We want to add a fixed-wing surveillance drone to the range, about 1,500 a year through our dealers. The users are ranger teams who look for poachers at night: two people, a pick-up and no runway. It should fly a GPS route by itself for 40 minutes at about 65 km/h and send thermal pictures home. They'll throw it by hand when it carries only camera and packs, and use their bungee when it's full (5 mm ring, 150 N pull, about 15° below level). It comes down on grass or dirt. Dry weather only.

Useful load is 2 kg, counting packs and camera, with no more than 5 kg all up. The dealers already sell the camera: 60 x 50 x 50 mm, a 34 mm lens sticking 26 mm out of the bottom, 290 g, and a 1/4-20 socket in the back. The same goes for the packs: 14.8 V, 5 Ah, 145 x 50 x 35 mm, 450 g each. Full power is 800 W. Keep the span under 2.4 m, and let it come apart so that no piece needs more than 1.2 x 0.8 x 0.3 m. It must take a 3 g turn, and a 10 g stop on landing with everything still in place. Packs change by hand in the field, and a dealer must be able to swap a broken wing without glue. Someone must be able to kill the motor from outside while staying half a metre from the propeller.

The bare airframe, without motor, electronics, camera and packs, should cost us about 250 euros. We're model-aircraft makers. Nobody here laminates or paints, and tooling has to earn itself back within two years.

---

Positions are in mm: x from the centreline, y aft from the nose, z up from the wing's root chord.

**Design decisions**

**1. Loads from one night's flying.** I size the wings at the 5 kg limit. A 3 g turn needs 5 x 9.81 x 3 = 147 N; the wings carry about three quarters, so 55 N each, acting near x = 520. A 10 g landing pulls 29 N on the camera, 44 N on each pack and 79 N on the other 0.8 kg of load. The bungee pulls 150 N.

**2. No tail, so that it fits the pick-up.** With 0.75 m² of wing and a mean chord of 0.35 m, a tail 0.8 m behind the balance point would need about 0.5 x 0.75 x 0.35 / 0.8 = 0.16 m². It would also stretch the body past 1.2 m, so the boom would need another joint. A flying wing avoids both. Sweeping the leading edge 27.6° puts the elevons some 330 mm behind the balance point, and winglets replace the fin. At 3.15 kg and an assumed lift coefficient of 0.9 it flies from 8.6 m/s, or 9.2 with the 0.4 kg that cables, board parts and glue may add; whether a throw gives that is to be tested.

**3. A propeller that survives a belly landing.** At the nose it would meet the ground first and crowd the camera. Behind, its 165 mm radius still reaches below the tow hook's sole at z = -103, so the two blades fold aft. At 8,250 rpm a 10 g blade centred at 82 mm pulls 0.010 x 0.082 x 864² = 610 N. That bends its 3 mm pivot with about 440 MPa, so the pivot is a class 12.9 screw with a plain shank.

**4. Foam for shape, carbon for bending.** Laminated shells are out, since nobody here makes them. A 1 mm plastic shell over 1.5 m² of skin weighs 1.6 kg, and needs large steel moulds. EPO bead foam at 30 kg/m³ comes to an estimated 0.73 kg, leaves aluminium tools white, and needs no paint. Foam alone can't carry the root moment, so two bought carbon tubes cross the body. Taken to the centreline by the 12 x 10 main spar alone, 55 N x 0.52 m / 88 mm³ gives 325 MPa. Carbon with its fibres lengthwise takes about 1,000 MPa in compression; the order names no grade yet, and must ask for such tubes.

**5. Wings that slide off.** A one-piece wing breaks the 1.2 m limit. Each wing slides on the 10 and 12 mm spars in glued sleeves with 0.2 mm clearance. Plywood ribs face both sides of the joint. A plywood tongue enters the wing, and one M4 bolt from above locks it. The servo's plug mates as the wing goes home. Sleeves lined up on one body's spars might not fit the next body, so all bodies and wings are glued up on jigs set to one master.

**6. Bending beyond the spar.** The main spar ends near x = 535. Running it further straight out would take it through the swept leading edge, so an 8 x 6 tube follows the sweep. It takes 28 N centred 252 mm beyond its outer support: 7.1 N m / 34 mm³ = 210 MPa. Two 6 mm plywood link ribs pass this moment to the main sleeve.

**7. Elevons.** Full dynamic pressure at 90 km/h over one elevon gives 383 Pa x 0.027 m² x 0.027 m = 0.28 N m. A 0.45 N m servo through a 15 mm arm and 22 mm horn gives 0.66 N m at neutral and more at ±30°. At 65 km/h the same sum gives 0.15 N m, against 0.22 steady. The servo and linkage sit under the wing. Glass-fibre tapes above and below form the hinge. A 5 x 4 carbon tube stiffens each elevon, since foam alone would let its outer end twist away from the horn.

**8. Throwing, towing and sliding.** Two finger holds lie under the balance point. The motor starts only after release. The plywood tow hook opens aft, so the ring drops off, and its ramp is the front skid. Tabs pass the bungee's pull to the front tray. A 0.5 mm PETG guard covers the belly behind it.

**9. Balance by strap slots.** The balance point belongs near y = 438. The packs lie across the bay at y = 304 and 374. The tray has strap slots every 14 mm; moving one pack by one slot shifts the balance by 0.45 x 14 / 3.15 = 2 mm. The remaining 0.8 kg of load goes at y = 444, where it hardly matters; the slots are there, but its straps aren't in the model yet and must be added.

**10. One hatch, no catches.** A 158 x 454 mm opening passes the 145 mm packs. Six magnet pairs hold the hatch with 33 N. Suction of 0.7 times the dynamic pressure at 90 km/h lifts with about 19 N.

**11. Camera and cooling air.** The camera stands on two foam ledges, looking down through a germanium window 22 mm inside the skin, clear of the ground. Air enters through a screen under the nose and leaves round the motor.

**12. Two packs, one stop.** At 800 W the packs give 54 A, or 27 A each behind a 30 A fuse. The propeller's current grows with about the square of the voltage: freshly charged packs at 16.8 V would give up to 54 x (16.8 / 14.8)² = 70 A, or 35 A through each fuse. So the autopilot, which reads the packs' voltage and current from the power board, is set to hold the motor to 800 W. A latching switch in the left flank at y = 215 cuts the drive's supply through transistors on the power board. The blades turn at y = 811.

**How each family is made**

- Body halves, hatch, wings, spar covers, winglets and elevons: EPO in aluminium tools, mostly with 2° draft. Wing pockets open downward, so the tools need no slides. Covers close the spar channels.
- Ribs, trays, tongues, hook and firewall: laser-cut plywood, with no tooling.
- Blades: glass-filled nylon, injection-moulded. Horns and backplates: plain nylon, the same way.
- Collet (7075), cone and spinner (6061): turned. Yoke: milled 6061. Motor cross: laser-cut 6061.
- Camera bracket: 5052 sheet, folded once. Pushrods: threaded stainless wire. Belly guard: vacuum-formed PETG.
- Power board: four-layer FR4, with its parts soldered on.
- Bought: carbon tubes, motor, 70 A speed controller, servos, autopilot, radios, computer, GPS, camera, packs and fasteners.

**Assembly**

1. On the bench, fit blind nuts to the plywood, glue the hook to its tray, thread the straps and tie down the speed controller.
2. Build each elevon with its tube and horn. Glue the servo to the wing, tape its lead into the groove underneath and glue on the winglet. Then tape the hinge and connect the pushrod.
3. Glue guard, window, trays, firewall and stop switch into the lower body.
4. On the body jig, glue the spar sleeves and tongues into the upper body. The jig holds them by waxed spars and by the tongues' bolt holes. Then close the body and glue on its ribs.
5. On a wing jig, waxed spars and a tongue hold the wing's ribs, sleeves and lock plate. Glue the wing down on them and add the cover. Then slide both wings on the body's spars and bolt them.
6. Insert the motor on its cross from behind, then fit the electronics.
7. Run the bay leads along the packs' ends, and clamp the hatch leads at both ends so that no pull reaches the plugs. Then fit the hub and blades.
8. Strap in the packs, check the balance and close the hatch.

**Service**

- Packs: unplug them, open the straps, peel each pack off its pad, slide it 14 mm aft from under the cross-member or spar, and lift it by its ribbon.
- Wing: undo one bolt and pull.
- Motor: it comes out backwards with its cross.

**Check against the brief**

- Mass, 5 kg: met by estimate. 3.15 kg with camera and packs, 3.95 kg with the full 2 kg; cables, board parts and glue may add 0.4 kg.
- Span, 2.4 m: met, 2.12 m.
- Pieces, 1.2 x 0.8 x 0.3 m: met. The main spar is the longest at 1,069 mm; the body is 952 x 524 x 183 mm with blades folded, and a wing needs 861 x 689 x 245 mm.
- 40 minutes at 65 km/h: to be tested. At 3.95 kg, with an assumed lift-to-drag ratio of 10, half the power reaching the air and 14 W for electronics, it draws 154 W; 118 usable Wh last 46 minutes, or 42 with the extra 0.4 kg.
- GPS route and thermal pictures: equipment fitted, to be tested.
- Hand and bungee launch, grass and dirt landing: to be tested.
- 3 g turn: met in the carbon tubes if their fibres run lengthwise, with 325 MPa at most against about 1,000; the foam bonds are to be tested.
- 10 g stop: the camera bracket holds at about 51 MPa, as 5052-H32 yields at 193; straps and foam are to be tested with the full 2 kg aboard, once the straps for the other 0.8 kg are added.
- 14.8 V and 800 W: to be tested. With the motor held to 800 W, freshly charged packs at 16.8 V give 800 / 16.8 = 48 A, or 24 A through each 30 A fuse; the most is 27 A, at 14.8 V. At the 12 V cut-off about 800 x (12 / 14.8)³ = 426 W are left; the climb on that is to be tested too.
- Stop switch, 0.5 m: met, 0.6 m.
- Packs by hand: missed. They come out and go in by hand, but if they are joined unequally charged, the fuller one can charge the other until it burns. Before release, the power board must be changed to join them only when their voltages match, which the model doesn't have yet. Its circuit has to be worked out: transistors behind each fuse that block both ways, the voltage difference at which they may close, and how they stay closed when one pack sags in flight.
- Wing without glue: to be tested. One bolt frees it, and the jigs set all bodies and wings to one master; the fit of a spare is to be tested with mixed pairs.
- Dry weather: met; the body isn't sealed against rain.
- 250 euros and two-year tooling: not costed. Before release, the parts must be priced, and the tools spread over two years' 3,000 aircraft. Foam, bought tubes and laser-cut plywood serve both.
- No laminating or painting: met.

**Trade-offs and open points**

- The foam wings twist with speed and lose roll control, so the autopilot must hold the aircraft below 90 km/h.
- The estimated stability margin is 32 mm, shrinking to 17 mm at that speed. Both stay open until flight tests; if these fall short, the wings must be made stiffer in torsion or the balance point moved forward.
- Not accepted: the two packs must be equally charged before they are joined. This hazard stays open until the power board is changed as above.

design.py (build123d, millimetres) builds the pieces and their assembly, and ends with product, the parts list, where each made piece names the folder of its shop programs. Part 1 of 3:

FILE: design.py
"""Flying-wing surveillance drone. The airframe's origin is the nose: x to the left wing, y aft, z up from the root chord."""
import math
from functools import cache

from build123d import *


# ---- Airframe
DRAFT = 2  # degrees, in the foam tools
GLUE = 0.05  # bond line round tubes and plates
PLY, THICK_PLY, RIB_PLAY = 3, 6, 0.3  # the play is filled with glue while the spars hold the sleeves in line

# Centre body, in fore-and-aft sections: x, leading edge, trailing edge, height and depth at a third of the chord,
# half the trailing edge's thickness, reflex of the top, fullness of the chin. Depths
BODY_ROWS = [(0, 0, 790, 79, 87, 37, 1.0, 0.35), (20, 2, 790, 78, 87, 35, 0.97, 0.35), (40, 11, 783, 76, 85, 25, 0.87, 0.35),
             (60, 31, 762, 72, 82, 12, 0.8, 0.35), (80, 63, 742, 66, 76, 5, 0.85, 0.3), (100, 105, 727, 58, 66, 3.5, 1.0, 0.25),
             (120, 148, 716, 49, 51, 3, 1.12, 0.2), (140, 187, 707, 41, 37, 3, 1.22, 0.1), (160, 216, 700, 34, 27, 2.5, 1.3, 0.05),
             (180, 235, 697, 30, 22, 2, 1.35, 0), (205, 251, 696, 28, 19, 1.5, 1.35, 0)]
ROOT_X, ROOT_LE, ROOT_TE, ROOT_TOP, ROOT_BOTTOM, EDGE, REFLEX, _ = BODY_ROWS[-1]
CORNER_X, FRONT_CORNER_Y, REAR_CORNER_Y, CORNER_R = 147, 296, 564, 22  # the lower body carries the four thin corners whole
NOTCH_W, NOTCH_Y, NOTCH_FLOOR = 44, 40, -24
HATCH_W, HATCH_FRONT, HATCH_REAR, HATCH_R, HATCH_GAP = 158, 177, 631, 48, 0.6
HATCH_T, HATCH_RIM_Z = 14, 55  # thickness, and the height at which the outline holds
FINGER_D, FINGER_Y = 25, 636
RIB_END = 541

# Bay, in cross-sections: y, half width, depth, height, floor radius, roof radius
BAY_ROWS = [(76, 38, 42, 28, 12, 18), (108, 58, 52, 41, 10, 26), (150, 76, 52, 50, 10, 32), (192, 90, 52, 55, 10, 36),
            (500, 90, 52, 55, 10, 34), (580, 80, 52, 48, 12, 34), (600, 74, 52, 46, 12, 32), (660, 56, 42, 39, 18, 24), (706, 42, 32, 32, 12, 12), (716, 42, 32, 32, 12, 12)]
BAY_LEAN, FLOOR = 6, -52
GUTTER_W, GUTTER_FRONT, GUTTER_REAR, GUTTER_DEEP = 26, 178, 480, 5  # under the front tray, for straps and blind nuts
MEMBER_YS, MEMBER_W, MEMBER_TOP = (274, 487), 30, 24  # foam cross-members
POST_X, POST_W, POSTS = 66, 22, ((274, 42), (487, 38), (592, 27))  # y and top of each pair of hatch posts
MAGNET, REAR_MAGNET = (10, 1.5), (6, 1)  # width, thickness; a pair pulls 9.5 and 3.6 N, and left and right are poled opposite ways
POST_MAGNETS = list(zip(POSTS, (MAGNET, REAR_MAGNET, REAR_MAGNET)))
KEYS, KEY_D, KEY_H = ((122, 315), (112, 590)), 18, 6  # cones that locate the body halves
TAIL_BORE, TAIL_W, TAIL_H, TAIL_R, TAIL_OPEN = 58, 65, 49, 6, 730  # motor and cross pass from behind; aft of TAIL_OPEN the motor's underside is in free air
APERTURE_D, APERTURE_FLARE, WINDOW_Z, WINDOW_D, WINDOW_T, LENS_BORE = 50, 14, -57, 40, 1.5, 36  # the window lies 22 inside the skin
LEDGE_X, LEDGE_W, LEDGE_L, LEDGE_Z = 25, 12, 46, -29  # the camera stands on two ledges
INLET_W, INLET_RAMP, INLET_FRONT, INLET_REAR, INLET_RIM, SCREEN_Z, SCREEN_T = 40, 20, 79, 103, 4, -57, 0.4  # cooling air, in at the chin and out round the motor
GUARD_W, GUARD_FRONT, GUARD_REAR, GUARD_T = 84, 290, 545, 0.5
BALANCE_Y = 438
GRIP_X, GRIP_W, GRIP_L, GRIP_R, GRIP_Z = 45, 24, 84, 10, -61  # finger holds under the balance point, 20 deep at their inner walls
HOOK_FRONT, HOOK_REAR, HOOK_Y, HOOK_FINGER, HOOK_THROAT, HOOK_RAMP = 196, 286, 240, 12, 6, 36  # tow hook for the bungee's ring
HOOK_CHIN, HOOK_HEEL, HOOK_SOLE, HOOK_TAB, HOOK_TAB_YS = -84, -88, -103, 16, (212, 270)
SWITCH_X, SWITCH_Y, SWITCH_Z, SWITCH_WELL, SWITCH_D, SWITCH_L, SWITCH_BEZEL = 104, 215, -30, 32, 12, 24, (15, 2)  # in a well under the left shoulder
STATIC_AT, STATIC_YAW, STATIC_DIP = (101, 128, -35), 21, 27  # static ports, square to the flanks where these slope 21 degrees to the stream
PAD_Z, PAD_W, PAD_FRONT, PAD_REAR = 52, 92, 345, 457  # flat seat under the hatch

# Wing
SWEEP, DIHEDRAL = 27.6, 1
ELEVON_IN, ELEVON_OUT, ELEVON_GAP = 510, 1004, 2.5
TIP_X, CURL_R, CURL_SWEEP, SEAM = 1025, 28, 40, 55  # the tip curls up; the winglet's seam lies SEAM degrees round the curl
WING_TE = [(ROOT_X, ROOT_TE), (280, 698), (355, 705), (430, 717), (ELEVON_IN, 735), (ELEVON_OUT, 862)]
WING_TOP = [(ROOT_X, ROOT_TOP), (ELEVON_IN, 19.5), (TIP_X, 9.5)]
WING_BOTTOM = [(ROOT_X, ROOT_BOTTOM), (ELEVON_IN, 13.5), (TIP_X, 6.5)]
WING_STATIONS = [ROOT_X + (TIP_X - ROOT_X) * k / 20 for k in range(21)]
WINGLET_H, WINGLET_LEAN, WINGLET_LE, WINGLET_TE, WINGLET_TOP, WINGLET_BOTTOM = 180, 8.5, 833, 940, 5, 4
DOWEL_D, DOWEL_L, DOWEL_YS = 3, 18, (745, 790)
HINGE_IN_Y, HINGE_OUT_Y, HINGE_SUNK, HINGE_GAP = 678, 808, 0.3, 0.8
TOP_TAPE_W, TOP_SLOPE = 25, 5.7  # the tape that carries the skin over the hinge lies in a flat land, which falls aft
BEVEL, HINGE_FACE, TAPE_T, TAPE_LEG = 34, 3, 0.2, 8  # the V under the hinge
THROW = 30  # degrees each way

# Spars and wing lock
SPAR_Z, FRONT_SPAR_Y, MAIN_SPAR_Y = 7, 357, MEMBER_YS[1]
FRONT_SPAR_D, MAIN_SPAR_D, TUBE_WALL, SLEEVE_PLAY = 10, 12, 1, 0.2
FRONT_SLEEVE_D, MAIN_SLEEVE_D, FRONT_SLEEVE_L, WING_SLEEVE_L = 12, 14, 125, 330
STIFFENER_D, STIFFENER_ENDS = 8, ((420, 514, 4.5), (985, 700, 1.5))  # x, y, depth under the skin
LINK_XS, LINK_RIM, LINK_TOP, LINK_FOOT = (430, ROOT_X + WING_SLEEVE_L - THICK_PLY / 2), 11, 17.5, -3.5
COVER = [(190, 343), (338, 343), (338, 440), (380, 472), (543, 472), (543, 502), (190, 502)]
BOLT_X, BOLT_Y, BOLT_WELL, BOLT_L, WING_SPACER = 247, 431, 8.1, 25, (8, 4.2, 12)  # the head lies 1 under the skin, and stands 8 proud once unscrewed
TONGUE_W, TONGUE_IN, TONGUE_OUT, TONGUE_BEVEL, LOCK_W, LOCK_OUT, LOCK_HOLE = 30, 125, 262, 2, 44, 268, 5
WING_WASHER = (12, 4.3, 1)  # ISO 7093 M4: outside, bore, thickness
ROOT_PLUG_Y, ROOT_PLUG_W, ROOT_PLUG_H, ROOT_PLUG_L, ROOT_POCKET_OUT, LEAD_GROOVE = 522, 12, 7, 14, 262, 5
ROOT_PLUG_FLOAT, LEAD_TAPE, LEAD_TAPE_SHARES = 0.4, (19, 24), (0.05, 0.3, 0.55, 0.88)

# Elevon linkage, from the hinge: u outward along it, v aft, w up
LINK_U, SERVO_V, SERVO_W, ARM_R, HORN_R = 135, -80, -10, 15, 22
SERVO_L, SERVO_T, SERVO_UP, SERVO_DOWN, SERVO_AXIS, SERVO_EARS, SERVO_EAR_T, SERVO_BOSS_H = 30, 13, 8, 20, 7, 40, 2, 2
SERVO_SPLINE, ARM_Z, ARM_T, EYE_D = 5.8, 13.5, 2, 1.7
SERVO_TORQUE, SERVO_SPEED = 0.45, 430  # N m at stall, degrees a second
HORN_V, HORN_W, HORN_SEAT, HORN_BASE_T, HORN_SCREW_X, BACKPLATE_TOP, BACKPLATE_T, BOSS_D = 22, 18, -8, 3, 5.5, 0.5, 2.4, 4.6
TORQUE_D, TORQUE_BORE, TORQUE_L, TORQUE_V = 5, 4, 490, 14.5  # a tube on the horn's base makes the elevon eight times as stiff in torsion
CLEVIS_L, CLEVIS_W, CLEVIS_H, CLEVIS_SLOT, CLEVIS_THROAT, ROD_D, ROD_IN, ROD_THREAD = 18, 6, 4.4, 2.4, 9, 2, 7, 14

# Motor and propeller, along the shaft from the motor's base
FIREWALL_Y, FIREWALL_W, FIREWALL_H, FIREWALL_R, FIREWALL_HOLE, FIREWALL_VENTS = 713, 96, 76, 22, 46, ((62, 14), (24, 58))
CROSS_X, CROSS_Y, CROSS_T, CROSS_HUB, CROSS_ARM, CROSS_HOLE = 26, 18, 3.04, 35, 10, 13
MOTOR_Y = FIREWALL_Y + 2 * PLY + CROSS_T
MOTOR_D, MOTOR_L, MOTOR_BASE_T, MOTOR_PCD, SHAFT_D, SHAFT_END = 50, 55, 7, 25, 6, 79
STATOR_D, STATOR_Z, STATOR_L, BEARING_D, BEARING_W, BEARING_TUBE_D, BEARING_TUBE_L = 41, 14, 30, 15, 5, 19, 48
COLLET_Z, COLLET_L, COLLET_D, COLLET_TAPER_L, COLLET_BORE_L, COLLET_SLIT, COLLET_SLIT_L, STUD_D, STUD_THREAD = 60, 45, 11, 12, 20, 0.8, 17, 8, 14
STUD_CHAMFER, COLLET_LEAD_IN, COLLET_DRILL, STUD_CENTRE, STUD_TAP_L, STUD_DRILL_L = 0.8, 0.4, 5.8, 4, 9, 11
CONE_Z, CONE_D, CONE_FLANGE, CONE_FLANGE_T, CONE_BORE = 62, 15, 22, 4, 8.1
YOKE_Z, YOKE_L, YOKE_W, YOKE_T, YOKE_SLOT, YOKE_RELIEF, YOKE_CORNER, YOKE_LEAD_IN, PIVOT_R, PIVOT_Z = 82, 60, 15, 11, 8.3, 3.175, 2, 0.3, 24, 7
ROOT_W, ROOT_R, ROOT_STOP, STOP_PLAY, PIVOT_D, BLADE_EYE, GATE_FLAT = 8, 4.7, 5, 0.05, 3, 3.2, 0.2
PIVOT_L, PIVOT_SHANK = 20, 14  # a blade pulls 610 N, which bends the plain shank with 440 MPa
PROP_D, PROP_PITCH = 330, 203  # 13 x 8 inch
BLADE_ROWS = [(30, 7, 4, 0), (38, 10, 4.2, 0.55), (50, 18, 4, 1), (65, 25, 3.6, 1), (85, 29, 3.1, 1), (105, 28, 2.7, 1),
              (125, 24, 2.2, 1), (143, 19, 1.8, 1), (156, 13.5, 1.5, 1), (PROP_D / 2, 8, 1.2, 1)]  # radius, chord, thickness, share of the pitch
SPINNER_D, SPINNER_L, SPINNER_TIP_D, SPINNER_BORE, SPINNER_BORE_L, SPINNER_PILOT_L, SPINNER_BOW, SPINNER_RIM = 34, 26, 9, 25, 9, 13, 30, 5
M3_CLEAR, M3_CORE, M3_SINK, CHAMFER = 3.4, 2.5, 6.8, 0.5
BLIND_NUTS = {3: (10, 0.8, 4, 2.8, 2.2), 4: (15, 1.1, 5.3, 5.9, 4.5)}  # thread: flange, its thickness, barrel, its length, prongs

# Equipment
TRAY_TOP = FLOOR + PLY
FRONT_TRAY = [(66, 171), (72, 195), (72, 481)]  # half outlines
REAR_TRAY = [(72, 483), (72, 500), (67, 550), (56, 599)]
SHELF_Y, SHELF_W, SHELF_L = 99, 136, 34  # carries the GPS face up in the nose, 190 from the nearest magnet
PACK_L, PACK_W, PACK_H, REAR_PACK_Y = 145, 50, 35, 374
STRAP_X, STRAP_W, STRAP_T, STRAP_SLOT, STRAP_SLOTS, PACK_PAD = 28, 20, 1.2, 6, 16, (30, 40, 2)
STRAP_PITCH = (PACK_W + STRAP_SLOT) / 4
PACK_YS = (REAR_PACK_Y - 5 * STRAP_PITCH, REAR_PACK_Y)  # here they balance the aircraft 430 to 440 behind the nose
LOAD_Y = REAR_PACK_Y + 5 * STRAP_PITCH  # a third, free station at the balance point takes the rest of the useful load
PACK_LEAD_X, RIBBON_X, RIBBON_W, RIBBON_T, RIBBON_TAB, RIBBON_TAB_Y = -58, 58, 15, 0.5, 28, 12
CAMERA_Y, CAMERA_W, CAMERA_L, CAMERA_H, LENS_D, LENS_L, CAMERA_SCREW_Z = 145, 60, 50, 50, 34, 26, 26
BRACKET_SCREW_Z = LEDGE_Z - TRAY_TOP + CAMERA_SCREW_Z
BRACKET_T, BRACKET_W, BRACKET_H, BRACKET_FOOT, BRACKET_HOLE_X, BRACKET_HOLE_Y, BRACKET_CORNER, CAMERA_HOLE, CAMERA_SLOT = 1.52, 68, 60, 25, 27, 17, 4, 6.6, 8.6
PITOT_X, PITOT_Z, PITOT_D, PITOT_L, HOSE_D, TEE_AT, TEE_ARM = -13, -16, 6, 46, 4, (0, 160, 36), 8
BOARD_Y, BOARD_L, BOARD_W, BOARD_R, BOARD_T, BOARD_HOLE_X, BOARD_HOLE_YS, SPACER_H = 510, 128, 74, 3, 1.6, 59, (0, 32), 5  # all four screws lie behind the cross-member
XT60_AT, XT60_PITCH, XT60_PIN, XT60_W, XT60_T, XT60_H, XT60_OUT, XT60_DEEP = (42, 30.5), 7.2, 4.5, 15.6, 8.1, 12, 9, 7.5  # the speed controller's socket
PIGTAIL_AT, PIGTAIL_PITCH, PIGTAIL_HOLE, POWER_LEAD = ((20, -11), (44, -11)), 12, 3.75, 4.2  # the packs' sockets hang on 12 AWG leads that are soldered in here
FUSE_AT, FUSE_HOLDER, FUSE_PIN_XS, FUSE_PIN_Y, FUSE_PIN, FUSE_PEG = ((21.5, -2), (43, -2)), (20, 6, 17.5), (2.9, 6.4), 1.25, 1.4, 2.4  # for ISO 8820-3 blade fuses
XH_AT, XH_Y, XH_PITCH, XH_PIN, XH_H, XH_OUT = {6: 5, 4: -24, 3: -10, 2: -45, 5: 23}, 30.5, 2.5, 0.95, 7, 3  # pins: x, for autopilot, servos, computer, video, switch
PILOT_Y, PILOT_L, PILOT_W, PILOT_H, PILOT_WALL, PILOT_DECK, DAMPER_W, DAMPER_H = 574, 82, 50, 16, 1.5, 7, 15, 6
PORTS = {"power": (3, -17), "computer": (18, -17), "gps": (-16, -17), "airspeed": (-31, -6), "buzzer": (-31, 5), "telemetry": (-31, -17)}
RAIL = {"supply": (-20, 18), "receiver": (-32, 18), "right": (-2, 18), "left": (8, 18), "throttle": (18, 18)}
SIGNAL_PLUG, SERVO_PLUG = (10, 4, 4, 3), (7.8, 2.6, 6, 8)  # width, thickness, depth in the socket, height above it
PLUG_GRIP = 0.04
ESC_Y, ESC_SEAT, ESC_W, ESC_L, ESC_H, TIE_W, TIE_T, TIE_X, TIE_GUTTER = 621, -45, 34, 70, 15, 3.6, 1.2, 24, (8, 48, 4)
MOUNT_TAPE = (16, 22, 1.5)
RECEIVER_AT, TELEMETRY_AT, SENSOR_AT, VIDEO_AT, BUZZER_AT = (8, MEMBER_YS[1]), (-45, 232), (-49, 186), (49, 186), (-53, 562)
COMPUTER_Y, COMPUTER_PORTS = 425, (-30, -15, 0)
CLIP_L, CLIP_BASE, CLIP_WALL, LEAD_CLIP, PIGTAIL_CLIP = 16, 1.5, 1.2, (7, 2.4), (18, 4.2)  # the bundles that they grip
BODY_CLIP_AT, HATCH_CLIP_AT, PIGTAIL_CLIP_Y, PIGTAIL_CLIP_Z = (44, MEMBER_YS[1]), (15, 358), 455, -20
PHASE_XS, PHASE_BEND, BULLET_Y, BULLET_Z = (-7, 0, 7), 15, 684, -20


def sin(a):
    return math.sin(math.radians(a))


def cos(a):
    return math.cos(math.radians(a))


def tan(a):
    return math.tan(math.radians(a))


def drill_point(d):
    return d / 2 / tan(59)


def between(x, table):
    """The value at x on straight lines through the table's pairs."""
    (x0, y0), (x1, y1) = next((pair for pair in zip(table, table[1:]) if x <= pair[1][0]), table[-2:])
    return y0 + (y1 - y0) * (x - x0) / (x1 - x0)


SIDES = (1, -1)  # left, right
UP = (Align.CENTER, Align.CENTER, Align.MIN)
DOWN = (Align.CENTER, Align.CENTER, Align.MAX)
STATIC_WAY = Vector(-cos(STATIC_DIP) * cos(STATIC_YAW), cos(STATIC_DIP) * sin(STATIC_YAW), sin(STATIC_DIP))  # inward, on the left
BOARD_HOLES = [(side * BOARD_HOLE_X, y) for side in SIDES for y in BOARD_HOLE_YS]
TRAY_NUTS = [(x, BOARD_Y + y) for x, y in BOARD_HOLES]


def flip(v, side):
    x, y, z = v
    return Vector(side * x, y, z)


def slab(x0, x1, y0, y1, z0, z1):
    return Solid.make_box(abs(x1 - x0), y1 - y0, z1 - z0, Plane((min(x0, x1), y0, z0)))


def mound(x, y, w, h, r, z0, z1, at=None, draft=DRAFT):
    """A rounded block that narrows from z0 to z1, up or down, and measures w by h at height at (or z0)."""
    grow = abs((z0 if at is None else at) - z0) * tan(draft)
    with BuildPart() as block:
        with BuildSketch():
            RectangleRounded(w + 2 * grow, h + 2 * grow, r + grow)
        extrude(amount=abs(z1 - z0), taper=draft)
    return Location((x, y, z0), (180 * (z1 < z0), 0, 0)) * block.part.solid()


def peg(x, y, d, z0, z1, at=None, draft=DRAFT):
    """A cone that narrows from z0 to z1 and is d across at height at (or z0)."""
    r = d / 2 + abs((z0 if at is None else at) - z0) * tan(draft)
    return Solid.make_cone(r, r - abs(z1 - z0) * tan(draft), abs(z1 - z0), Plane((x, y, z0), (0, 1, 0), (0, 0, z1 - z0)))


def groove(a, b, w, deep):
    """A round-ended slot of width w for a tube or lead from a to b, open downward."""
    a, b, r = Vector(a), Vector(b), w / 2
    with BuildPart() as slot:
        with BuildSketch(Plane(a, Vector(0, 0, 1).cross(b - a), b - a)):
            with BuildLine():
                ThreePointArc((r * cos(DRAFT), r * sin(DRAFT)), (0, r), (-r * cos(DRAFT), r * sin(DRAFT)))
                Polyline((-r * cos(DRAFT), r * sin(DRAFT)), (-r / cos(DRAFT) - deep * tan(DRAFT), -deep), (r / cos(DRAFT) + deep * tan(DRAFT), -deep), (r * cos(DRAFT), r * sin(DRAFT)))
            make_face()
        extrude(amount=(b - a).length)
    return slot.part.solid()


def other_hand(part):
    with BuildPart() as twin:
        add(part)
        mirror(about=Plane.YZ, mode=Mode.REPLACE)
    return twin.part


# ---------------------------------------------------------------- skin
def height(s, third, edge, reflex):
    """An aerofoil's height at the share s of its chord."""
    return math.sqrt(s) * (edge + (third * math.sqrt(3) - edge) * (1.5 * (1 - s)) ** reflex)


def aerofoil(x, z, roll, le, te, top, bottom, edge=EDGE, reflex=REFLEX, chin=0, rounded=False):
    """A fore-and-aft section whose chord lies at x, z, rolled up by roll degrees."""
    up, end = Vector(-sin(roll), 0, cos(roll)), te - 0.3 * edge * rounded
    shares = [(k / 10) ** 2 for k in range(11)]
    rises = [(s, height(s, top, edge, reflex)) for s in shares[::-1]] + [(s, -height(s, bottom, edge, min(reflex, 1)) * (1 + chin * (1 - s) ** 8)) for s in shares[1:]]
    points = [Vector(x, le + s * (end - le), z) + up * h for s, h in rises]
    low, high, aft, inward = points[-1], points[0], Vector(0, 0.4 * edge, 0), up * 0.15 * edge
    tail = Edge.make_bezier(low, low + aft + inward, high + aft - inward, high) if rounded else Edge.make_line(low, high)
    return Wire([Edge.make_spline(points, parameters=list(range(len(points)))), tail])


@cache
def body_skin():
    rows = [(-row[0], *row[1:]) for row in BODY_ROWS[:0:-1]] + BODY_ROWS
    return Solid.make_loft([aerofoil(row[0], 0, 0, *row[1:], rounded=True) for row in rows])


def chord_z(x):
    return (x - ROOT_X) * tan(DIHEDRAL)


def wing_row(x):
    """Leading edge, trailing edge, height and depth at x, measured on round the tip's curl."""
    le = ROOT_LE + (min(x, TIP_X) - ROOT_X) * tan(SWEEP) + max(x - TIP_X, 0) * tan(CURL_SWEEP)
    return le, between(x, WING_TE), between(x, WING_TOP), between(x, WING_BOTTOM)


def wing_faces(x, y):
    """The heights of the wing's top and underside at x, y."""
    le, te, top, bottom = wing_row(x)
    s = (y - le) / (te - le)
    return chord_z(x) + height(s, top, EDGE, REFLEX), chord_z(x) - height(s, bottom, EDGE, 1)


def curl(roll):
    return TIP_X + CURL_R * sin(roll), chord_z(TIP_X) + CURL_R * (1 - cos(roll))


def curl_section(roll):
    return aerofoil(*curl(roll), roll, *wing_row(TIP_X + CURL_R * math.radians(roll)))


@cache
def wing_skin():
    panel = Solid.make_loft([aerofoil(x, chord_z(x), 0, *wing_row(x)) for x in WING_STATIONS])
    return panel.fuse(Solid.make_loft([curl_section(SEAM * k / 4) for k in range(5)]))


UPRIGHT = 90 + WINGLET_LEAN
WINGLET_TIP = (curl(UPRIGHT)[0] + WINGLET_H * cos(UPRIGHT), curl(UPRIGHT)[1] + WINGLET_H * sin(UPRIGHT))
SEAM_WAY = Vector(cos(SEAM), 0, sin(SEAM))
DOWELS = [Vector(curl(SEAM)[0] - 2.5 * sin(SEAM), y, curl(SEAM)[1] + 2.5 * cos(SEAM)) for y in DOWEL_YS]


@cache
def winglet_skin():
    foot = Solid.make_loft([curl_section(SEAM + (UPRIGHT - SEAM) * k / 3) for k in range(4)])
    return foot.fuse(Solid.make_loft([curl_section(UPRIGHT), aerofoil(*WINGLET_TIP, UPRIGHT, WINGLET_LE, WINGLET_TE, WINGLET_TOP, WINGLET_BOTTOM)]))


# ---------------------------------------------------------------- centre body
def bay_half(way):
    """The bay above (1) or below (-1) the body's seam."""
    with BuildPart() as room:
        for y, half, deep, high, floor_r, roof_r in BAY_ROWS:
            reach, r = (high, roof_r) if way > 0 else (deep, floor_r)
            lean = BAY_LEAN * (y == BAY_ROWS[0][0]) - DRAFT * (y == BAY_ROWS[-1][0])  # the end walls lean in too
            with BuildSketch(Plane((0, y, 0), (way, 0, 0), (0, -cos(lean), way * sin(lean)))) as section:
                narrow = half - reach * tan(BAY_LEAN)
                Polygon((-half, -1), (half, -1), (narrow, reach / cos(lean)), (-narrow, reach / cos(lean)), align=None)
                fillet(section.vertices().group_by(Axis.Y)[-1], r)
        loft(ruled=True)
    return room.part.solid()


@cache
def tail_room():
    """The motor's bore, with corners for its cross and for the driver, and the firewall's slot."""
    with BuildPart() as room:
        with BuildSketch(Plane.XZ.offset(-FIREWALL_Y - PLY)):
            Circle(TAIL_BORE / 2)
            lean = TAIL_H / 2 * tan(DRAFT)
            with BuildSketch(mode=Mode.PRIVATE) as corners_:
                Polygon(*[(side * x, side * z) for side in SIDES for x, z in ((TAIL_W / 2 - lean, -TAIL_H / 2), (TAIL_W / 2, 0), (TAIL_W / 2 - lean, TAIL_H / 2))], align=None)
                fillet(corners_.vertices().filter_by(lambda v: abs(v.Y) > 1), TAIL_R)
            add(corners_.sketch)
        extrude(amount=-100)
        with BuildSketch(Plane.XZ.offset(GLUE - FIREWALL_Y)):
            RectangleRounded(FIREWALL_W + 2 * GLUE, FIREWALL_H + 2 * GLUE, FIREWALL_R + GLUE)
        extrude(amount=-2 * (PLY + GLUE))
    return room.part.solid()


def corners(gap=0):
    """The four corners in which the lower body rises to the top."""
    wide = 150
    return [mound(side * (CORNER_X + wide / 2), y + way * wide / 2, wide + 2 * gap, wide + 2 * gap, r + gap, -1, 60, at=20)
            for side in SIDES for y, way, r in ((FRONT_CORNER_Y, -1, CORNER_R), (REAR_CORNER_Y, 1, 5))]


def keys(gap=0):
    return [peg(side * x, y, KEY_D + 2 * gap, -1, KEY_H + 2 * gap, at=0, draft=15) for side in SIDES for x, y in KEYS]


def notch():
    return mound(0, NOTCH_Y - 30, NOTCH_W, 60, 3, 60, NOTCH_FLOOR, at=0, draft=1)


def rib_rebates():
    return [slab(side * (ROOT_X - PLY), side * (ROOT_X + PLY), ROOT_LE - 20, RIB_END, -40, 50) for side in SIDES]


def hatch_outline(gap, bottom):
    return mound(0, (HATCH_FRONT + HATCH_REAR) / 2, HATCH_W - 2 * gap, HATCH_REAR - HATCH_FRONT - 2 * gap, HATCH_R - gap, 100, bottom, at=HATCH_RIM_Z)


def finger_hole():
    return peg(0, FINGER_Y, FINGER_D, 101, 10, at=HATCH_RIM_Z)


def magnet_seats(way):
    return [slab(side * POST_X - w / 2 - GLUE, side * POST_X + w / 2 + GLUE, y - w / 2 - GLUE, y + w / 2 + GLUE, *sorted((z - way, z + way * t)))
            for side in SIDES for (y, z), (w, t) in POST_MAGNETS]


@cache
def upper_outside():
    """The skin with all that is sunk into it from above."""
    with BuildPart() as opening:
        add(hatch_outline(0, MEMBER_TOP))
        add([mound(side * (POST_X + POST_W / 2), y, 2 * POST_W, POST_W, 3, MEMBER_TOP - 1, z, at=z) for side in SIDES for y, z in POSTS], mode=Mode.SUBTRACT)
        add([finger_hole(), *magnet_seats(-1)])
    with BuildPart() as outside:
        add(body_skin())
        add([opening.part, notch(), *rib_rebates()], mode=Mode.SUBTRACT)
    return outside.part


@cache
def upper_room():
    """All that is sunk into the upper body from below."""
    with BuildPart() as room:
        add(bay_half(1))
        add([mound(0, y, 240, MEMBER_W, 5, 70, -2, at=MEMBER_TOP) for y in MEMBER_YS], mode=Mode.SUBTRACT)
        add([mound(side * (POST_X + POST_W), POSTS[2][0], 3 * POST_W + 2, POST_W + 2, 4, 70, -2, at=MEMBER_TOP) for side in SIDES], mode=Mode.SUBTRACT)  # corbels for the rear posts
        add([groove((-ROOT_X - 10, y, SPAR_Z), (ROOT_X + 10, y, SPAR_Z), d + 2 * GLUE, SPAR_Z + 1) for y, d in ((FRONT_SPAR_Y, FRONT_SLEEVE_D), (MAIN_SPAR_Y, MAIN_SLEEVE_D))])
        for side in SIDES:
            add(slab(side * (TONGUE_IN - GLUE), side * (ROOT_X + 10), BOLT_Y - TONGUE_W / 2 - GLUE, BOLT_Y + TONGUE_W / 2 + GLUE, -1, THICK_PLY + GLUE))
            add(slab(side * 60, side * (ROOT_X + 10), ROOT_PLUG_Y - ROOT_PLUG_W / 2 - GLUE, ROOT_PLUG_Y + ROOT_PLUG_W / 2 + GLUE, -1, ROOT_PLUG_H + GLUE))  # servo lead's way
        add([tail_room(), *keys(0.1), *corners(0.2)])
    return room.part


@cache
def make_upper_body():
    with BuildPart() as body:
        add(upper_outside())
        split(bisect_by=Plane.XY)
        add(upper_room(), mode=Mode.SUBTRACT)
    return body.part


@cache
def lower_outside():
    """The skin with the air inlet and its ramp, the camera's aperture, the finger holds and the switch's well."""
    with BuildPart() as outside:
        add(body_skin())
        add(mound(0, (INLET_RAMP + INLET_REAR + INLET_RIM) / 2, INLET_W + 2 * INLET_RIM, INLET_REAR + INLET_RIM - INLET_RAMP, 5, -100, SCREEN_Z, at=SCREEN_Z), mode=Mode.SUBTRACT)
        add(mound(0, (INLET_FRONT + INLET_REAR) / 2, INLET_W, INLET_REAR - INLET_FRONT, 5, SCREEN_Z - 1, FLOOR + 20, at=SCREEN_Z), mode=Mode.SUBTRACT)
        add([peg(0, CAMERA_Y, APERTURE_D, -100, WINDOW_Z, at=WINDOW_Z, draft=APERTURE_FLARE), *rib_rebates()], mode=Mode.SUBTRACT)
        add(peg(0, CAMERA_Y, LENS_BORE, WINDOW_Z - 1, FLOOR + 1, at=FLOOR), mode=Mode.SUBTRACT)
        add([mound(side * (GRIP_X + GRIP_W / 2), BALANCE_Y, GRIP_W, GRIP_L, GRIP_R, -100, GRIP_Z, at=GRIP_Z) for side in SIDES], mode=Mode.SUBTRACT)
        add(mound(SWITCH_X + SWITCH_WELL, SWITCH_Y, 2 * SWITCH_WELL, SWITCH_WELL, 5, -100, SWITCH_Z + SWITCH_WELL / 2, at=SWITCH_Z, draft=1), mode=Mode.SUBTRACT)
    return outside.part


@cache
def lower_room():
    """All that is sunk into the lower body from above."""
    tie_w, tie_l, tie_deep = TIE_GUTTER
    with BuildPart() as room:
        add(bay_half(-1))
        add([mound(side * LEDGE_X, CAMERA_Y, LEDGE_W, LEDGE_L, 3, FLOOR - 1, LEDGE_Z, at=LEDGE_Z) for side in SIDES], mode=Mode.SUBTRACT)
        add(mound(0, ESC_Y + 10, ESC_L + 2, ESC_W + 24, 4, FLOOR - 1, ESC_SEAT, at=ESC_SEAT), mode=Mode.SUBTRACT)  # level seat for the speed controller's tray
        add([mound(side * TIE_X, ESC_Y, tie_w, tie_l, 2, ESC_SEAT + 3, ESC_SEAT - tie_deep) for side in SIDES])
        add([mound(side * STRAP_X, (GUTTER_FRONT + GUTTER_REAR) / 2, GUTTER_W, GUTTER_REAR - GUTTER_FRONT, 4, FLOOR + 1, FLOOR - GUTTER_DEEP) for side in SIDES])
        add([peg(x, y, BLIND_NUTS[3][0] + 2, FLOOR + 1, FLOOR - 3) for x, y in TRAY_NUTS])
        add(mound(0, (HOOK_FRONT + HOOK_REAR) / 2, THICK_PLY + 2 * GLUE, HOOK_REAR - HOOK_FRONT + 1, 0.5, FLOOR + 1, HOOK_HEEL - 2, at=HOOK_HEEL - 2, draft=0.6))
        add(mound(0, SHELF_Y, SHELF_W + 0.4, SHELF_L + 0.4, 3, 1, -PLY, at=-PLY))
        add(mound(0, TAIL_OPEN + 40, TAIL_W + 1, 80, 4, 1, -55, at=0))
        add([tail_room(), notch()])
    return room.part


@cache
def lower_moulding():
    with BuildPart() as share:
        add(slab(-250, 250, -20, 820, -120, 0))
        add([*corners(), *keys()])
    with BuildPart() as body:
        add(lower_outside())
        add(share.part, mode=Mode.INTERSECT)
        add(lower_room(), mode=Mode.SUBTRACT)
    return body.part


def make_lower_body():
    with BuildPart() as body:
        add(lower_moulding())
        with Locations(Plane((PITOT_X, NOTCH_Y + PITOT_L / 2, PITOT_Z), z_dir=(0, 1, 0))):
            Cylinder(PITOT_D / 2 + GLUE, PITOT_L + 6, mode=Mode.SUBTRACT)
        with Locations(*[Plane(flip(Vector(STATIC_AT) + STATIC_WAY * PITOT_L / 2, side), z_dir=flip(STATIC_WAY, side)) for side in SIDES]):
            Cylinder(PITOT_D / 2 + GLUE, PITOT_L + 6, mode=Mode.SUBTRACT)
        with Locations(Plane((SWITCH_X + 1, SWITCH_Y, SWITCH_Z), z_dir=(1, 0, 0))):
            Cylinder(SWITCH_D / 2 + GLUE, SWITCH_L, align=DOWN, mode=Mode.SUBTRACT)
    return body.part


@cache
def hatch_blank():
    """The hatch before the skin trims its top: arched underside, six lugs and a flat seat."""
    with BuildPart() as hollow:
        add(Pos(0, 0, -HATCH_T) * body_skin())
        add([mound(side * (POST_X + POST_W / 2), y, 2 * POST_W, POST_W, 3, 90, z, at=z) for side in SIDES for y, z in POSTS], mode=Mode.SUBTRACT)
        add(mound(0, (PAD_FRONT + PAD_REAR) / 2, PAD_W, PAD_REAR - PAD_FRONT, 6, 90, PAD_Z, at=PAD_Z), mode=Mode.SUBTRACT)
    with BuildPart() as blank:
        add(hatch_outline(HATCH_GAP, 15))
        add(hollow.part, mode=Mode.SUBTRACT)
        add([finger_hole(), *magnet_seats(1)], mode=Mode.SUBTRACT)
    return blank.part


@cache
def make_hatch():
    with BuildPart() as hatch:
        add(hatch_blank())
        add(body_skin(), mode=Mode.INTERSECT)
    return hatch.part


def make_belly_guard():
    with BuildPart() as guard:
        add(Pos(0, 0, -GUARD_T) * body_skin())
        add(slab(-GUARD_W / 2, GUARD_W / 2, GUARD_FRONT, GUARD_REAR, -120, -30), mode=Mode.INTERSECT)
        add(body_skin(), mode=Mode.SUBTRACT)
    return guard.part


# ---------------------------------------------------------------- wings
HINGE_IN, HINGE_OUT = (Vector(x, y, wing_faces(x, y)[0] - HINGE_SUNK) for x, y in ((ELEVON_IN, HINGE_IN_Y), (ELEVON_OUT, HINGE_OUT_Y)))
HINGE_WAY = (HINGE_OUT - HINGE_IN).normalized()
HINGE_AFT = Vector(0, 0, 1).cross(HINGE_WAY).normalized()
HINGE = Plane(HINGE_IN + HINGE_WAY * LINK_U, HINGE_WAY, HINGE_WAY.cross(HINGE_AFT))  # level, at the linkage
MID_X = (ELEVON_IN + ELEVON_OUT) / 2
MID_TE = HINGE.to_local_coords(Vector(MID_X, between(MID_X, WING_TE), chord_z(MID_X)))
DROOP = math.degrees(math.atan2(-MID_TE.Z, MID_TE.Y))  # the elevon's own plane runs from the hinge to the trailing edge
ELEVON = HINGE.location * Rot(-DROOP, 0, 0)
NOSE_LAND = 1.5
HINGE_L = (HINGE_OUT - HINGE_IN).length
WING_LIP, ELEVON_LIP = (-HINGE_GAP / 2, 0), (HINGE_GAP / 2, -NOSE_LAND)
STIFFENER = [Vector(x, y, wing_faces(x, y)[1] + STIFFENER_D / 2 + sunk) for x, y, sunk in STIFFENER_ENDS]
STIFFENER_WAY = (STIFFENER[1] - STIFFENER[0]).normalized()
LINKS = [STIFFENER[0] + STIFFENER_WAY * (x - STIFFENER[0].X) / STIFFENER_WAY.X for x in LINK_XS]  # where it passes the link ribs
TORQUE_AT = Vector(HINGE_L / 2 - LINK_U + TORQUE_V * HINGE_WAY.Y / HINGE_WAY.X, TORQUE_V, HORN_SEAT + TORQUE_D / 2)  # the tube's middle, in the elevon's plane
SERVO_U = -ARM_Z  # the underside of its ears
SERVO_LEAD = HINGE.from_local_coords((SERVO_U - SERVO_DOWN + 4, SERVO_V + SERVO_AXIS, SERVO_W))
LEAD_TURN = HINGE.from_local_coords((SERVO_U - SERVO_DOWN + 4, SERVO_V + SERVO_AXIS + 12, SERVO_W))
LEAD_ROOT = Vector(ROOT_POCKET_OUT - 4, ROOT_PLUG_Y, wing_faces(ROOT_POCKET_OUT, ROOT_PLUG_Y)[1] + 5)


def along_hinge(profile):
    """A long prism of the profile (v, w), parallel to the hinge."""
    with BuildPart() as prism:
        with BuildSketch(Plane.YZ):
            Polygon(*profile, align=None)
        extrude(amount=ELEVON_OUT - ELEVON_IN, both=True)
    return HINGE.location * prism.part.solid()


def elevon_span(more):
    return slab(ELEVON_IN - more, ELEVON_OUT + more, 600, 950, -50, 60)


def tape_land():
    half, fall = TOP_TAPE_W / 2 + 0.1, (TOP_TAPE_W / 2 + 0.1) * tan(TOP_SLOPE)
    return along_hinge([(-half, fall), (half, -fall), (half + 0.2, 5), (-half - 0.2, 5)]) & elevon_span(ELEVON_GAP)


def link_slot(at, low, top):
    front, rear = MAIN_SPAR_Y - LINK_RIM, at.Y + LINK_RIM
    return mound(at.X, (front + rear) / 2, THICK_PLY + 2 * GLUE, rear - front + 1, 0.5, low, top, at=top, draft=0.6)


def cover_outline(gap):
    with BuildPart() as outline:
        with BuildSketch(Plane.XY.offset(-25)) as plan:
            Polygon(*COVER, align=None)
            offset(amount=25 * tan(DRAFT) - gap, kind=Kind.INTERSECTION)
            fillet(plan.vertices(), 6)
        extrude(amount=25, taper=DRAFT)
    return outline.part.solid()


def dowel_holes():
    return [Solid.make_cylinder(DOWEL_D / 2 + GLUE, DOWEL_L + 1, Plane(at - SEAM_WAY * (DOWEL_L + 1) / 2, z_dir=SEAM_WAY)) for at in DOWELS]


@cache
def wing_outside():
    """The skin with the bolt's well, the root rib's rebate and the top tape's land."""
    with BuildPart() as outside:
        add(wing_skin())
        add([peg(BOLT_X, BOLT_Y, BOLT_WELL, 40, THICK_PLY + PLY - 1, at=THICK_PLY + PLY, draft=1), rib_rebates()[0], tape_land()], mode=Mode.SUBTRACT)
    return outside.part


@cache
def wing_room():
    """All that is sunk into the wing from below."""
    top, case_v = SERVO_W + SERVO_T / 2, SERVO_V + SERVO_AXIS - SERVO_L / 2
    pockets = [(SERVO_U + (SERVO_UP - SERVO_DOWN) / 2, case_v, SERVO_UP + SERVO_DOWN + 0.2, SERVO_L + 0.2, 1),  # case
               (SERVO_U + SERVO_EAR_T / 2, case_v, SERVO_EAR_T + 2, SERVO_EARS + 2, 1),  # ears
               (0, SERVO_V + 3, 14, 46, 3),  # arm and clevis
               (SERVO_U - SERVO_DOWN + 1, SERVO_V + SERVO_AXIS + 7, 15, 20, 3)]  # the lead's bend
    with BuildPart() as room:
        add(cover_outline(0))
        for y, d, length in ((FRONT_SPAR_Y, FRONT_SLEEVE_D, FRONT_SLEEVE_L), (MAIN_SPAR_Y, MAIN_SLEEVE_D, WING_SLEEVE_L)):
            add(groove((ROOT_X - 10, y, SPAR_Z), (ROOT_X + length, y, SPAR_Z), d + 2 * GLUE, SPAR_Z + 1))
        add(mound(LOCK_OUT - 36, BOLT_Y, 72 + 2 * GLUE, LOCK_W + 2 * GLUE, 3, -1, THICK_PLY + PLY, at=THICK_PLY + PLY))
        add(peg(BOLT_X, BOLT_Y, WING_WASHER[0] + 0.4, THICK_PLY, THICK_PLY + PLY + WING_WASHER[2] + 0.1))
        add(mound(ROOT_POCKET_OUT - 33, ROOT_PLUG_Y, 66, ROOT_PLUG_W + 2, 3, -25, ROOT_PLUG_H + 0.5, at=ROOT_PLUG_H))
        add([groove(LEAD_ROOT, LEAD_TURN, LEAD_GROOVE, 14), groove(*STIFFENER, STIFFENER_D + 2 * GLUE, 14)])
        add([link_slot(at, -20, LINK_TOP + GLUE) for at in LINKS])
        add([HINGE.location * mound(u, v, w, h, r, top - 25, top, at=top) for u, v, w, h, r in pockets])
        add(along_hinge([(WING_LIP[0] - 25 * tan(HINGE_FACE), -25), (75, -25), (72, 12), (WING_LIP[0] + 12 * tan(HINGE_FACE), 12)]) & elevon_span(ELEVON_GAP / 2))
    return room.part


@cache
def make_left_wing():
    with BuildPart() as wing:
        add(wing_outside())
        add(wing_room(), mode=Mode.SUBTRACT)
        add(dowel_holes(), mode=Mode.SUBTRACT)
    return wing.part


def make_right_wing():
    return other_hand(make_left_wing())


@cache
def cover_blank():
    with BuildPart() as blank:
        add(cover_outline(0.2))
        add(rib_rebates()[0].fuse(slab(150, ROOT_X, ROOT_LE, RIB_END - 10, -35, 10)), mode=Mode.SUBTRACT)
        add(mound(TONGUE_OUT - 32, BOLT_Y, 66, TONGUE_W + 2, 3, 1, -4), mode=Mode.SUBTRACT)  # way for the tongue's blind nut and the bolt's tip
        add([mound(x, MAIN_SPAR_Y, THICK_PLY + 0.6, 40, 0.5, 1, LINK_FOOT - GLUE) for x in LINK_XS], mode=Mode.SUBTRACT)
    return blank.part


@cache
def make_left_spar_cover():
    with BuildPart() as cover:
        add(cover_blank())
        add(wing_skin(), mode=Mode.INTERSECT)
    return cover.part


def make_right_spar_cover():
    return other_hand(make_left_spar_cover())


@cache
def make_left_winglet():
    with BuildPart() as winglet:
        add(winglet_skin())
        add(dowel_holes(), mode=Mode.SUBTRACT)
    return winglet.part


def make_right_winglet():
    return other_hand(make_left_winglet())


def horn_seats():  # the backplate's above, the horn's below
    return [mound(0, HORN_V, HORN_W + 0.4, HORN_W + 0.4, 2, way * 15, z, at=z) for way, z in ((1, BACKPLATE_TOP - BACKPLATE_T), (-1, HORN_SEAT))]


@cache
def make_left_elevon():
    v, w = ELEVON_LIP
    outline = along_hinge([(v, 12), (v, w), (v + 20 * tan(BEVEL), w - 20), (75, w - 20), (75, 12)]) & elevon_span(-ELEVON_GAP / 2)
    with BuildPart() as elevon:
        add(ELEVON.inverse() * wing_skin())
        add(ELEVON.inverse() * outline, mode=Mode.INTERSECT)
        add([ELEVON.inverse() * tape_land(), *horn_seats()], mode=Mode.SUBTRACT)
        add(groove(TORQUE_AT - (TORQUE_L / 2 + 0.5, 0, 0), TORQUE_AT + (TORQUE_L / 2 + 0.5, 0, 0), TORQUE_D + 2 * GLUE, 10), mode=Mode.SUBTRACT)
        with Locations((HORN_SCREW_X, HORN_V), (-HORN_SCREW_X, HORN_V)):
            Hole(BOSS_D / 2 + 0.6)
    return elevon.part


def make_right_elevon():
    return other_hand(make_left_elevon())


def make_top_tape():  # takes the pushrod's thrust in shear
    with BuildPart() as tape:
        Box(HINGE_L - 8, TOP_TAPE_W, TAPE_T, align=UP)
    return tape.part


def make_hinge_tape():  # bonded into the V, and back to back with the top tape across the gap
    (v0, _), (v1, w1), top = WING_LIP, ELEVON_LIP, -HINGE_GAP / 2 * tan(TOP_SLOPE)
    fore, aft = (v0 - TAPE_LEG * sin(HINGE_FACE), -TAPE_LEG * cos(HINGE_FACE)), (v1 + TAPE_LEG * sin(BEVEL), w1 - TAPE_LEG * cos(BEVEL))
    with BuildPart() as tape:
        with BuildSketch(Plane.YZ):
            Polygon(fore, (fore[0] + TAPE_T, fore[1]), (v0 + TAPE_T, top - TAPE_T), (v1 - TAPE_T, top - TAPE_T), (v1 - TAPE_T, w1 - TAPE_T * tan(BEVEL / 2)),
                    (aft[0] - TAPE_T / cos(BEVEL), aft[1]), aft, (v1, w1), (v1, top), (v0, -top), align=None)
        extrude(amount=HINGE_L / 2 - 6, both=True)
    return tape.part


def make_lead_tape():  # keeps the servo's lead in its groove
    with BuildPart() as tape:
        Box(*LEAD_TAPE, TAPE_T, align=DOWN)
    return tape.part


# ---------------------------------------------------------------- plywood; only the ribs' edges show
def root_rib(slot_w, slot_low, slot_high):
    """In the flat, x runs aft and y up."""
    shares = [(RIB_END - ROOT_LE) / (ROOT_TE - ROOT_LE) * (k / 11) ** 2 for k in range(1, 12)]
    top = [(ROOT_LE + s * (ROOT_TE - ROOT_LE), height(s, ROOT_TOP, EDGE, REFLEX)) for s in shares]
    bottom = [(ROOT_LE + s * (ROOT_TE - ROOT_LE), -height(s, ROOT_BOTTOM, EDGE, 1)) for s in shares]
    points = top[::-1] + [(ROOT_LE, 0)] + bottom
    with BuildPart() as rib:
        with BuildSketch():
            with BuildLine():
                for k in range(0, len(points) - 2, 2):
                    ThreePointArc(*points[k:k + 3])
                Line(points[-1], points[0])
            make_face()
            for y, d in ((FRONT_SPAR_Y, FRONT_SLEEVE_D), (MAIN_SPAR_Y, MAIN_SLEEVE_D)):
                with Locations((y, SPAR_Z)):
                    Circle((d + RIB_PLAY) / 2, mode=Mode.SUBTRACT)
            with Locations((BOLT_Y, (slot_low + slot_high) / 2)):
                Rectangle(slot_w, slot_high - slot_low + 2 * GLUE, mode=Mode.SUBTRACT)
            with Locations((ROOT_PLUG_Y, ROOT_PLUG_H / 2)):
                Rectangle(ROOT_PLUG_W + RIB_PLAY, ROOT_PLUG_H + RIB_PLAY, mode=Mode.SUBTRACT)
        extrude(amount=PLY / 2, both=True)
    return rib.part


def make_body_rib():
    return root_rib(TONGUE_W + RIB_PLAY, -1.5, THICK_PLY)


def make_wing_rib():
    return root_rib(TONGUE_W + 4 * RIB_PLAY, -1.5, THICK_PLY + PLY)


def link_rib(at):
    """It is threaded on the main sleeve, and on the stiffener, which passes aslant. In the flat, x runs aft and y up."""
    front, rear, step, low = MAIN_SPAR_Y - LINK_RIM, at.Y + LINK_RIM, COVER[-1][1] + 1, math.ceil(wing_faces(at.X + PLY, at.Y)[1])
    slant = (STIFFENER_D + THICK_PLY * STIFFENER_WAY.Y) / STIFFENER_WAY.X
    with BuildPart() as rib:
        with BuildSketch() as plan:
            Polygon((front, LINK_FOOT), (step, LINK_FOOT), (step + 4, low), (rear, low), (rear, LINK_TOP), (front, LINK_TOP), align=None)
            fillet(plan.vertices().group_by(Axis.Y)[-1], 3)
            with Locations((MAIN_SPAR_Y, SPAR_Z)):
                Circle((MAIN_SLEEVE_D + RIB_PLAY) / 2, mode=Mode.SUBTRACT)
            with Locations((at.Y, at.Z)):
                SlotOverall(slant + RIB_PLAY, STIFFENER_D + RIB_PLAY, mode=Mode.SUBTRACT)
        extrude(amount=THICK_PLY / 2, both=True)
    return rib.part


def make_inner_link_rib():
    return link_rib(LINKS[0])


def make_outer_link_rib():
    return link_rib(LINKS[1])


def make_tow_hook():  # open aft, so that the ring drops off; its ramp is the skid that keeps the chin off the ground
    throat, tip = HOOK_HEEL - HOOK_THROAT, HOOK_Y + HOOK_FINGER
    with BuildPart() as hook:
        with BuildSketch() as plan:
            with BuildLine():
                Polyline((HOOK_Y, HOOK_HEEL), (HOOK_REAR, HOOK_HEEL), (HOOK_REAR, FLOOR), (HOOK_FRONT, FLOOR), (HOOK_FRONT, HOOK_CHIN),
                         (HOOK_FRONT + HOOK_RAMP, HOOK_SOLE), (tip, HOOK_SOLE), (tip, throat), (HOOK_Y, throat))
                ThreePointArc((HOOK_Y, throat), (HOOK_Y - HOOK_THROAT / 2, HOOK_HEEL - HOOK_THROAT / 2), (HOOK_Y, HOOK_HEEL))
            make_face()
            fillet(plan.vertices().filter_by(lambda v: v.Y < throat + 0.1 and abs(v.X - HOOK_Y) > 1), 3)
            with Locations(*[(y, FLOOR) for y in HOOK_TAB_YS]):
                Rectangle(HOOK_TAB, 2 * PLY)
        extrude(amount=THICK_PLY / 2, both=True)
    return hook.part


def nut_hole(m):
    """The hole for a blind nut's barrel, with four slits that key its prongs."""
    flange, t, barrel = BLIND_NUTS[m][:3]
    with BuildSketch() as hole:
        Circle(barrel / 2 + 0.1)
        for turn in (0, 90):
            Rectangle(flange - 0.2, t + 0.1, rotation=turn)
    return hole.sketch


def tongue_blank():
    with BuildPart() as tongue:
        with BuildSketch() as plan:
            with Locations(((TONGUE_IN + TONGUE_OUT) / 2 - BOLT_X, 0)):
                Rectangle(TONGUE_OUT - TONGUE_IN, TONGUE_W)
            chamfer(plan.vertices().group_by(Axis.X)[-1], 5)  # leads into the wing rib
            add(nut_hole(4), mode=Mode.SUBTRACT)
            with Locations((TONGUE_IN + 36 - BOLT_X, 0)):
                SlotOverall(50, 12, mode=Mode.SUBTRACT)
        extrude(amount=THICK_PLY)
    return tongue.part


def make_tongue():  # origin on the bolt
    with BuildPart() as tongue:
        add(tongue_blank())
        split(bisect_by=Plane((TONGUE_OUT - BOLT_X - TONGUE_BEVEL, 0, THICK_PLY), z_dir=(1, 0, 1)), keep=Keep.BOTTOM)  # leads under the lock plate
    return tongue.part

def make_lock_plate():  # origin on the bolt
    with BuildPart() as plate:
        with BuildSketch():
            with Locations(((ROOT_X + PLY + LOCK_OUT) / 2 - BOLT_X, 0)):
                RectangleRounded(LOCK_OUT - ROOT_X - PLY, LOCK_W, 3)
            with Locations((ROOT_X + PLY - BOLT_X, 0)):
                Rectangle(2 * PLY, TONGUE_W)  # tab in the wing rib
            Circle(LOCK_HOLE / 2, mode=Mode.SUBTRACT)
        extrude(amount=PLY)
    return plate.part


CROSS_HOLES = [(i * CROSS_X, j * CROSS_Y) for i in SIDES for j in SIDES]
BRACKET_Y = CAMERA_Y + CAMERA_L / 2
BRACKET_HOLES = [(side * BRACKET_HOLE_X, BRACKET_Y + BRACKET_HOLE_Y) for side in SIDES]
STRAPS = [(side * STRAP_X, y) for y in PACK_YS for side in SIDES]
TIES = [(side * TIE_X, ESC_Y) for side in SIDES]


def make_firewall():
    with BuildPart() as wall:
        with BuildSketch():
            RectangleRounded(FIREWALL_W, FIREWALL_H, FIREWALL_R)
            Circle(FIREWALL_HOLE / 2, mode=Mode.SUBTRACT)
            with Locations(*CROSS_HOLES):
                add(nut_hole(3), mode=Mode.SUBTRACT)
            for w, h in FIREWALL_VENTS:
                RectangleRounded(w, h, 4, mode=Mode.SUBTRACT)  # cooling air, and the motor's leads
        extrude(amount=PLY)
    return wall.part


def tray_outline(half):
    with BuildSketch() as plan:
        Polygon(*half, *[(-x, y) for x, y in half[::-1]], align=None)
        fillet(plan.vertices(), 5)
    return plan.sketch


def make_front_tray():
    with BuildPart() as tray:
        with BuildSketch():
            add(tray_outline(FRONT_TRAY))
            with Locations(*BRACKET_HOLES):
                add(nut_hole(3), mode=Mode.SUBTRACT)
            with Locations((0, LOAD_Y + (PACK_W + STRAP_SLOT) / 2 - (STRAP_SLOTS - 1) * STRAP_PITCH / 2)):
                with GridLocations(2 * STRAP_X, STRAP_PITCH, 2, STRAP_SLOTS):
                    RectangleRounded(STRAP_W + 4, STRAP_SLOT, 1.5, mode=Mode.SUBTRACT)
            with Locations(*[(0, y) for y in HOOK_TAB_YS]):
                Rectangle(THICK_PLY + 2 * GLUE, HOOK_TAB + 2 * GLUE, mode=Mode.SUBTRACT)
            with Locations((-TELEMETRY_AT[0] - 4, TELEMETRY_AT[1])):
                RectangleRounded(40, 40, 12, mode=Mode.SUBTRACT)  # lightening
        extrude(amount=PLY)
    return tray.part


def make_rear_tray():
    with BuildPart() as tray:
        with BuildSketch():
            add(tray_outline(REAR_TRAY))
            with Locations(*TRAY_NUTS):
                add(nut_hole(3), mode=Mode.SUBTRACT)
            with Locations((0, BOARD_Y + 11)):
                SlotOverall(96, 50, mode=Mode.SUBTRACT)  # lightening
        extrude(amount=PLY)
    return tray.part


def make_controller_tray():  # the ties go round it and the speed controller
    with BuildPart() as tray:
        with BuildSketch():
            RectangleRounded(ESC_L, ESC_W, 3)
        extrude(amount=PLY)
    return tray.part


def make_gps_shelf():
    with BuildPart() as shelf:
        with BuildSketch():
            RectangleRounded(SHELF_W, SHELF_L, 3)
        extrude(amount=PLY)
    return shelf.part


# ---------------------------------------------------------------- carbon tubes, bought cut to length
def tube(d, bore, length):
    with BuildPart() as part:
        Cylinder(d / 2, length)
        if bore:
            Hole(bore / 2)
        chamfer(part.edges().filter_by(GeomType.CIRCLE), 0.3 if d - bore > 1 else 0.1)
    return part.part


def make_front_spar():
    return tube(FRONT_SPAR_D, FRONT_SPAR_D - 2 * TUBE_WALL, 2 * (ROOT_X + FRONT_SLEEVE_L) - 1)


def make_main_spar():
    return tube(MAIN_SPAR_D, MAIN_SPAR_D - 2 * TUBE_WALL, 2 * (ROOT_X + WING_SLEEVE_L) - 1)


def make_front_sleeve():
    return tube(FRONT_SLEEVE_D, FRONT_SPAR_D + SLEEVE_PLAY, FRONT_SLEEVE_L)


def make_centre_sleeve():
    return tube(MAIN_SLEEVE_D, MAIN_SPAR_D + SLEEVE_PLAY, 2 * ROOT_X)


def make_wing_sleeve():
    return tube(MAIN_SLEEVE_D, MAIN_SPAR_D + SLEEVE_PLAY, WING_SLEEVE_L)


def make_stiffener():
    return tube(STIFFENER_D, STIFFENER_D - 2 * TUBE_WALL, math.floor((STIFFENER[1] - STIFFENER[0]).length) - 1)


def make_torque_tube():
    return tube(TORQUE_D, TORQUE_BORE, TORQUE_L)


def make_static_tube():  # flush with the flank; one on each side, joined by a tee, so that sideslip cancels
    return tube(PITOT_D, HOSE_D, PITOT_L)


def make_pitot_tube():  # its mouth lies flush in the nose notch, and the hose is glued into its other end
    return tube(PITOT_D, HOSE_D, PITOT_L)


def make_winglet_dowel():
    return tube(DOWEL_D, 0, DOWEL_L)


# ---------------------------------------------------------------- elevon drive
ARM_EYE, HORN_EYE = Vector(0, SERVO_V, SERVO_W - ARM_R), Vector(0, 0, -HORN_R)
LINK_L = (HORN_EYE - ARM_EYE).length
ROD_L = round(LINK_L - 2 * (CLEVIS_L - ROD_IN))
EYE = (HORN_R * sin(DROOP), -HORN_R * cos(DROOP))  # in the elevon's plane
HORN_FOOT, EYE_R = HORN_SEAT - HORN_BASE_T, 3


def make_servo_case():
    middle = SERVO_AXIS - SERVO_L / 2
    with BuildPart() as case:
        with BuildSketch(Plane.XY.offset(-SERVO_DOWN)):
            with Locations((middle, 0)):
                RectangleRounded(SERVO_L, SERVO_T, 1)
        extrude(amount=SERVO_UP + SERVO_DOWN)
        with BuildSketch():
            with Locations((middle, 0)):
                RectangleRounded(SERVO_EARS, SERVO_T, 1)
                with GridLocations(SERVO_EARS - 5, 1, 2, 1):
                    Circle(1.2, mode=Mode.SUBTRACT)
        extrude(amount=SERVO_EAR_T)
        with Locations((0, 0, SERVO_UP)):
            Cylinder(SERVO_T / 2 - 0.5, SERVO_BOSS_H, align=UP)  # houses the output's ball bearing
        with Locations((0, 0, SERVO_UP + SERVO_BOSS_H)):
            Hole(SERVO_SPLINE / 2 + 0.05, 5)
    return case.part


def make_servo_arm():
    """The splined output with its arm and screw."""
    with BuildPart() as arm:
        with Locations((0, 0, ARM_Z)):
            Cylinder(SERVO_SPLINE / 2, ARM_Z - SERVO_UP - SERVO_BOSS_H + 4.9, align=DOWN)
        with Locations((0, 0, ARM_Z + ARM_T / 2)):
            Cylinder(4, ARM_T + 2, align=DOWN)
            Cylinder(2.3, 1.2, align=UP)
        with BuildSketch(Plane.XY.offset(ARM_Z)):
            Polygon((0, -3.5), (ARM_R, -2.2), (ARM_R, 2.2), (0, 3.5), align=None)
            with Locations((ARM_R, 0)):
                Circle(2.2)
            with Locations((ARM_R, 0), (ARM_R - 3, 0), (ARM_R - 6, 0)):
                Circle(EYE_D / 2, mode=Mode.SUBTRACT)
        extrude(amount=ARM_T / 2, both=True)
    return arm.part


def horn_moulding():
    front, (v, w) = HORN_V - HORN_W / 2, EYE
    with BuildPart() as horn:
        with BuildSketch(Plane.YZ):
            Polygon((front + 1, HORN_FOOT + 1), (v - EYE_R * cos(50), w + EYE_R * sin(50)), (v + EYE_R * cos(60), w - EYE_R * sin(60)),
                    (front + HORN_W - 2, HORN_FOOT), (front + HORN_W - 2, HORN_FOOT + 1), align=None)
            with Locations(EYE):
                Circle(EYE_R)
        extrude(amount=ARM_T, both=True)
        add(mound(0, HORN_V / 2, ARM_T, 3 * HORN_W, 0.5, HORN_SEAT, w - 5, at=w, draft=0.6), mode=Mode.INTERSECT)
        add(mound(0, HORN_V, HORN_W, HORN_W, 2, HORN_SEAT, HORN_FOOT, draft=1))
        with Locations((HORN_SCREW_X, HORN_V, HORN_SEAT), (-HORN_SCREW_X, HORN_V, HORN_SEAT)):
            Hole(1.2)
    return horn.part
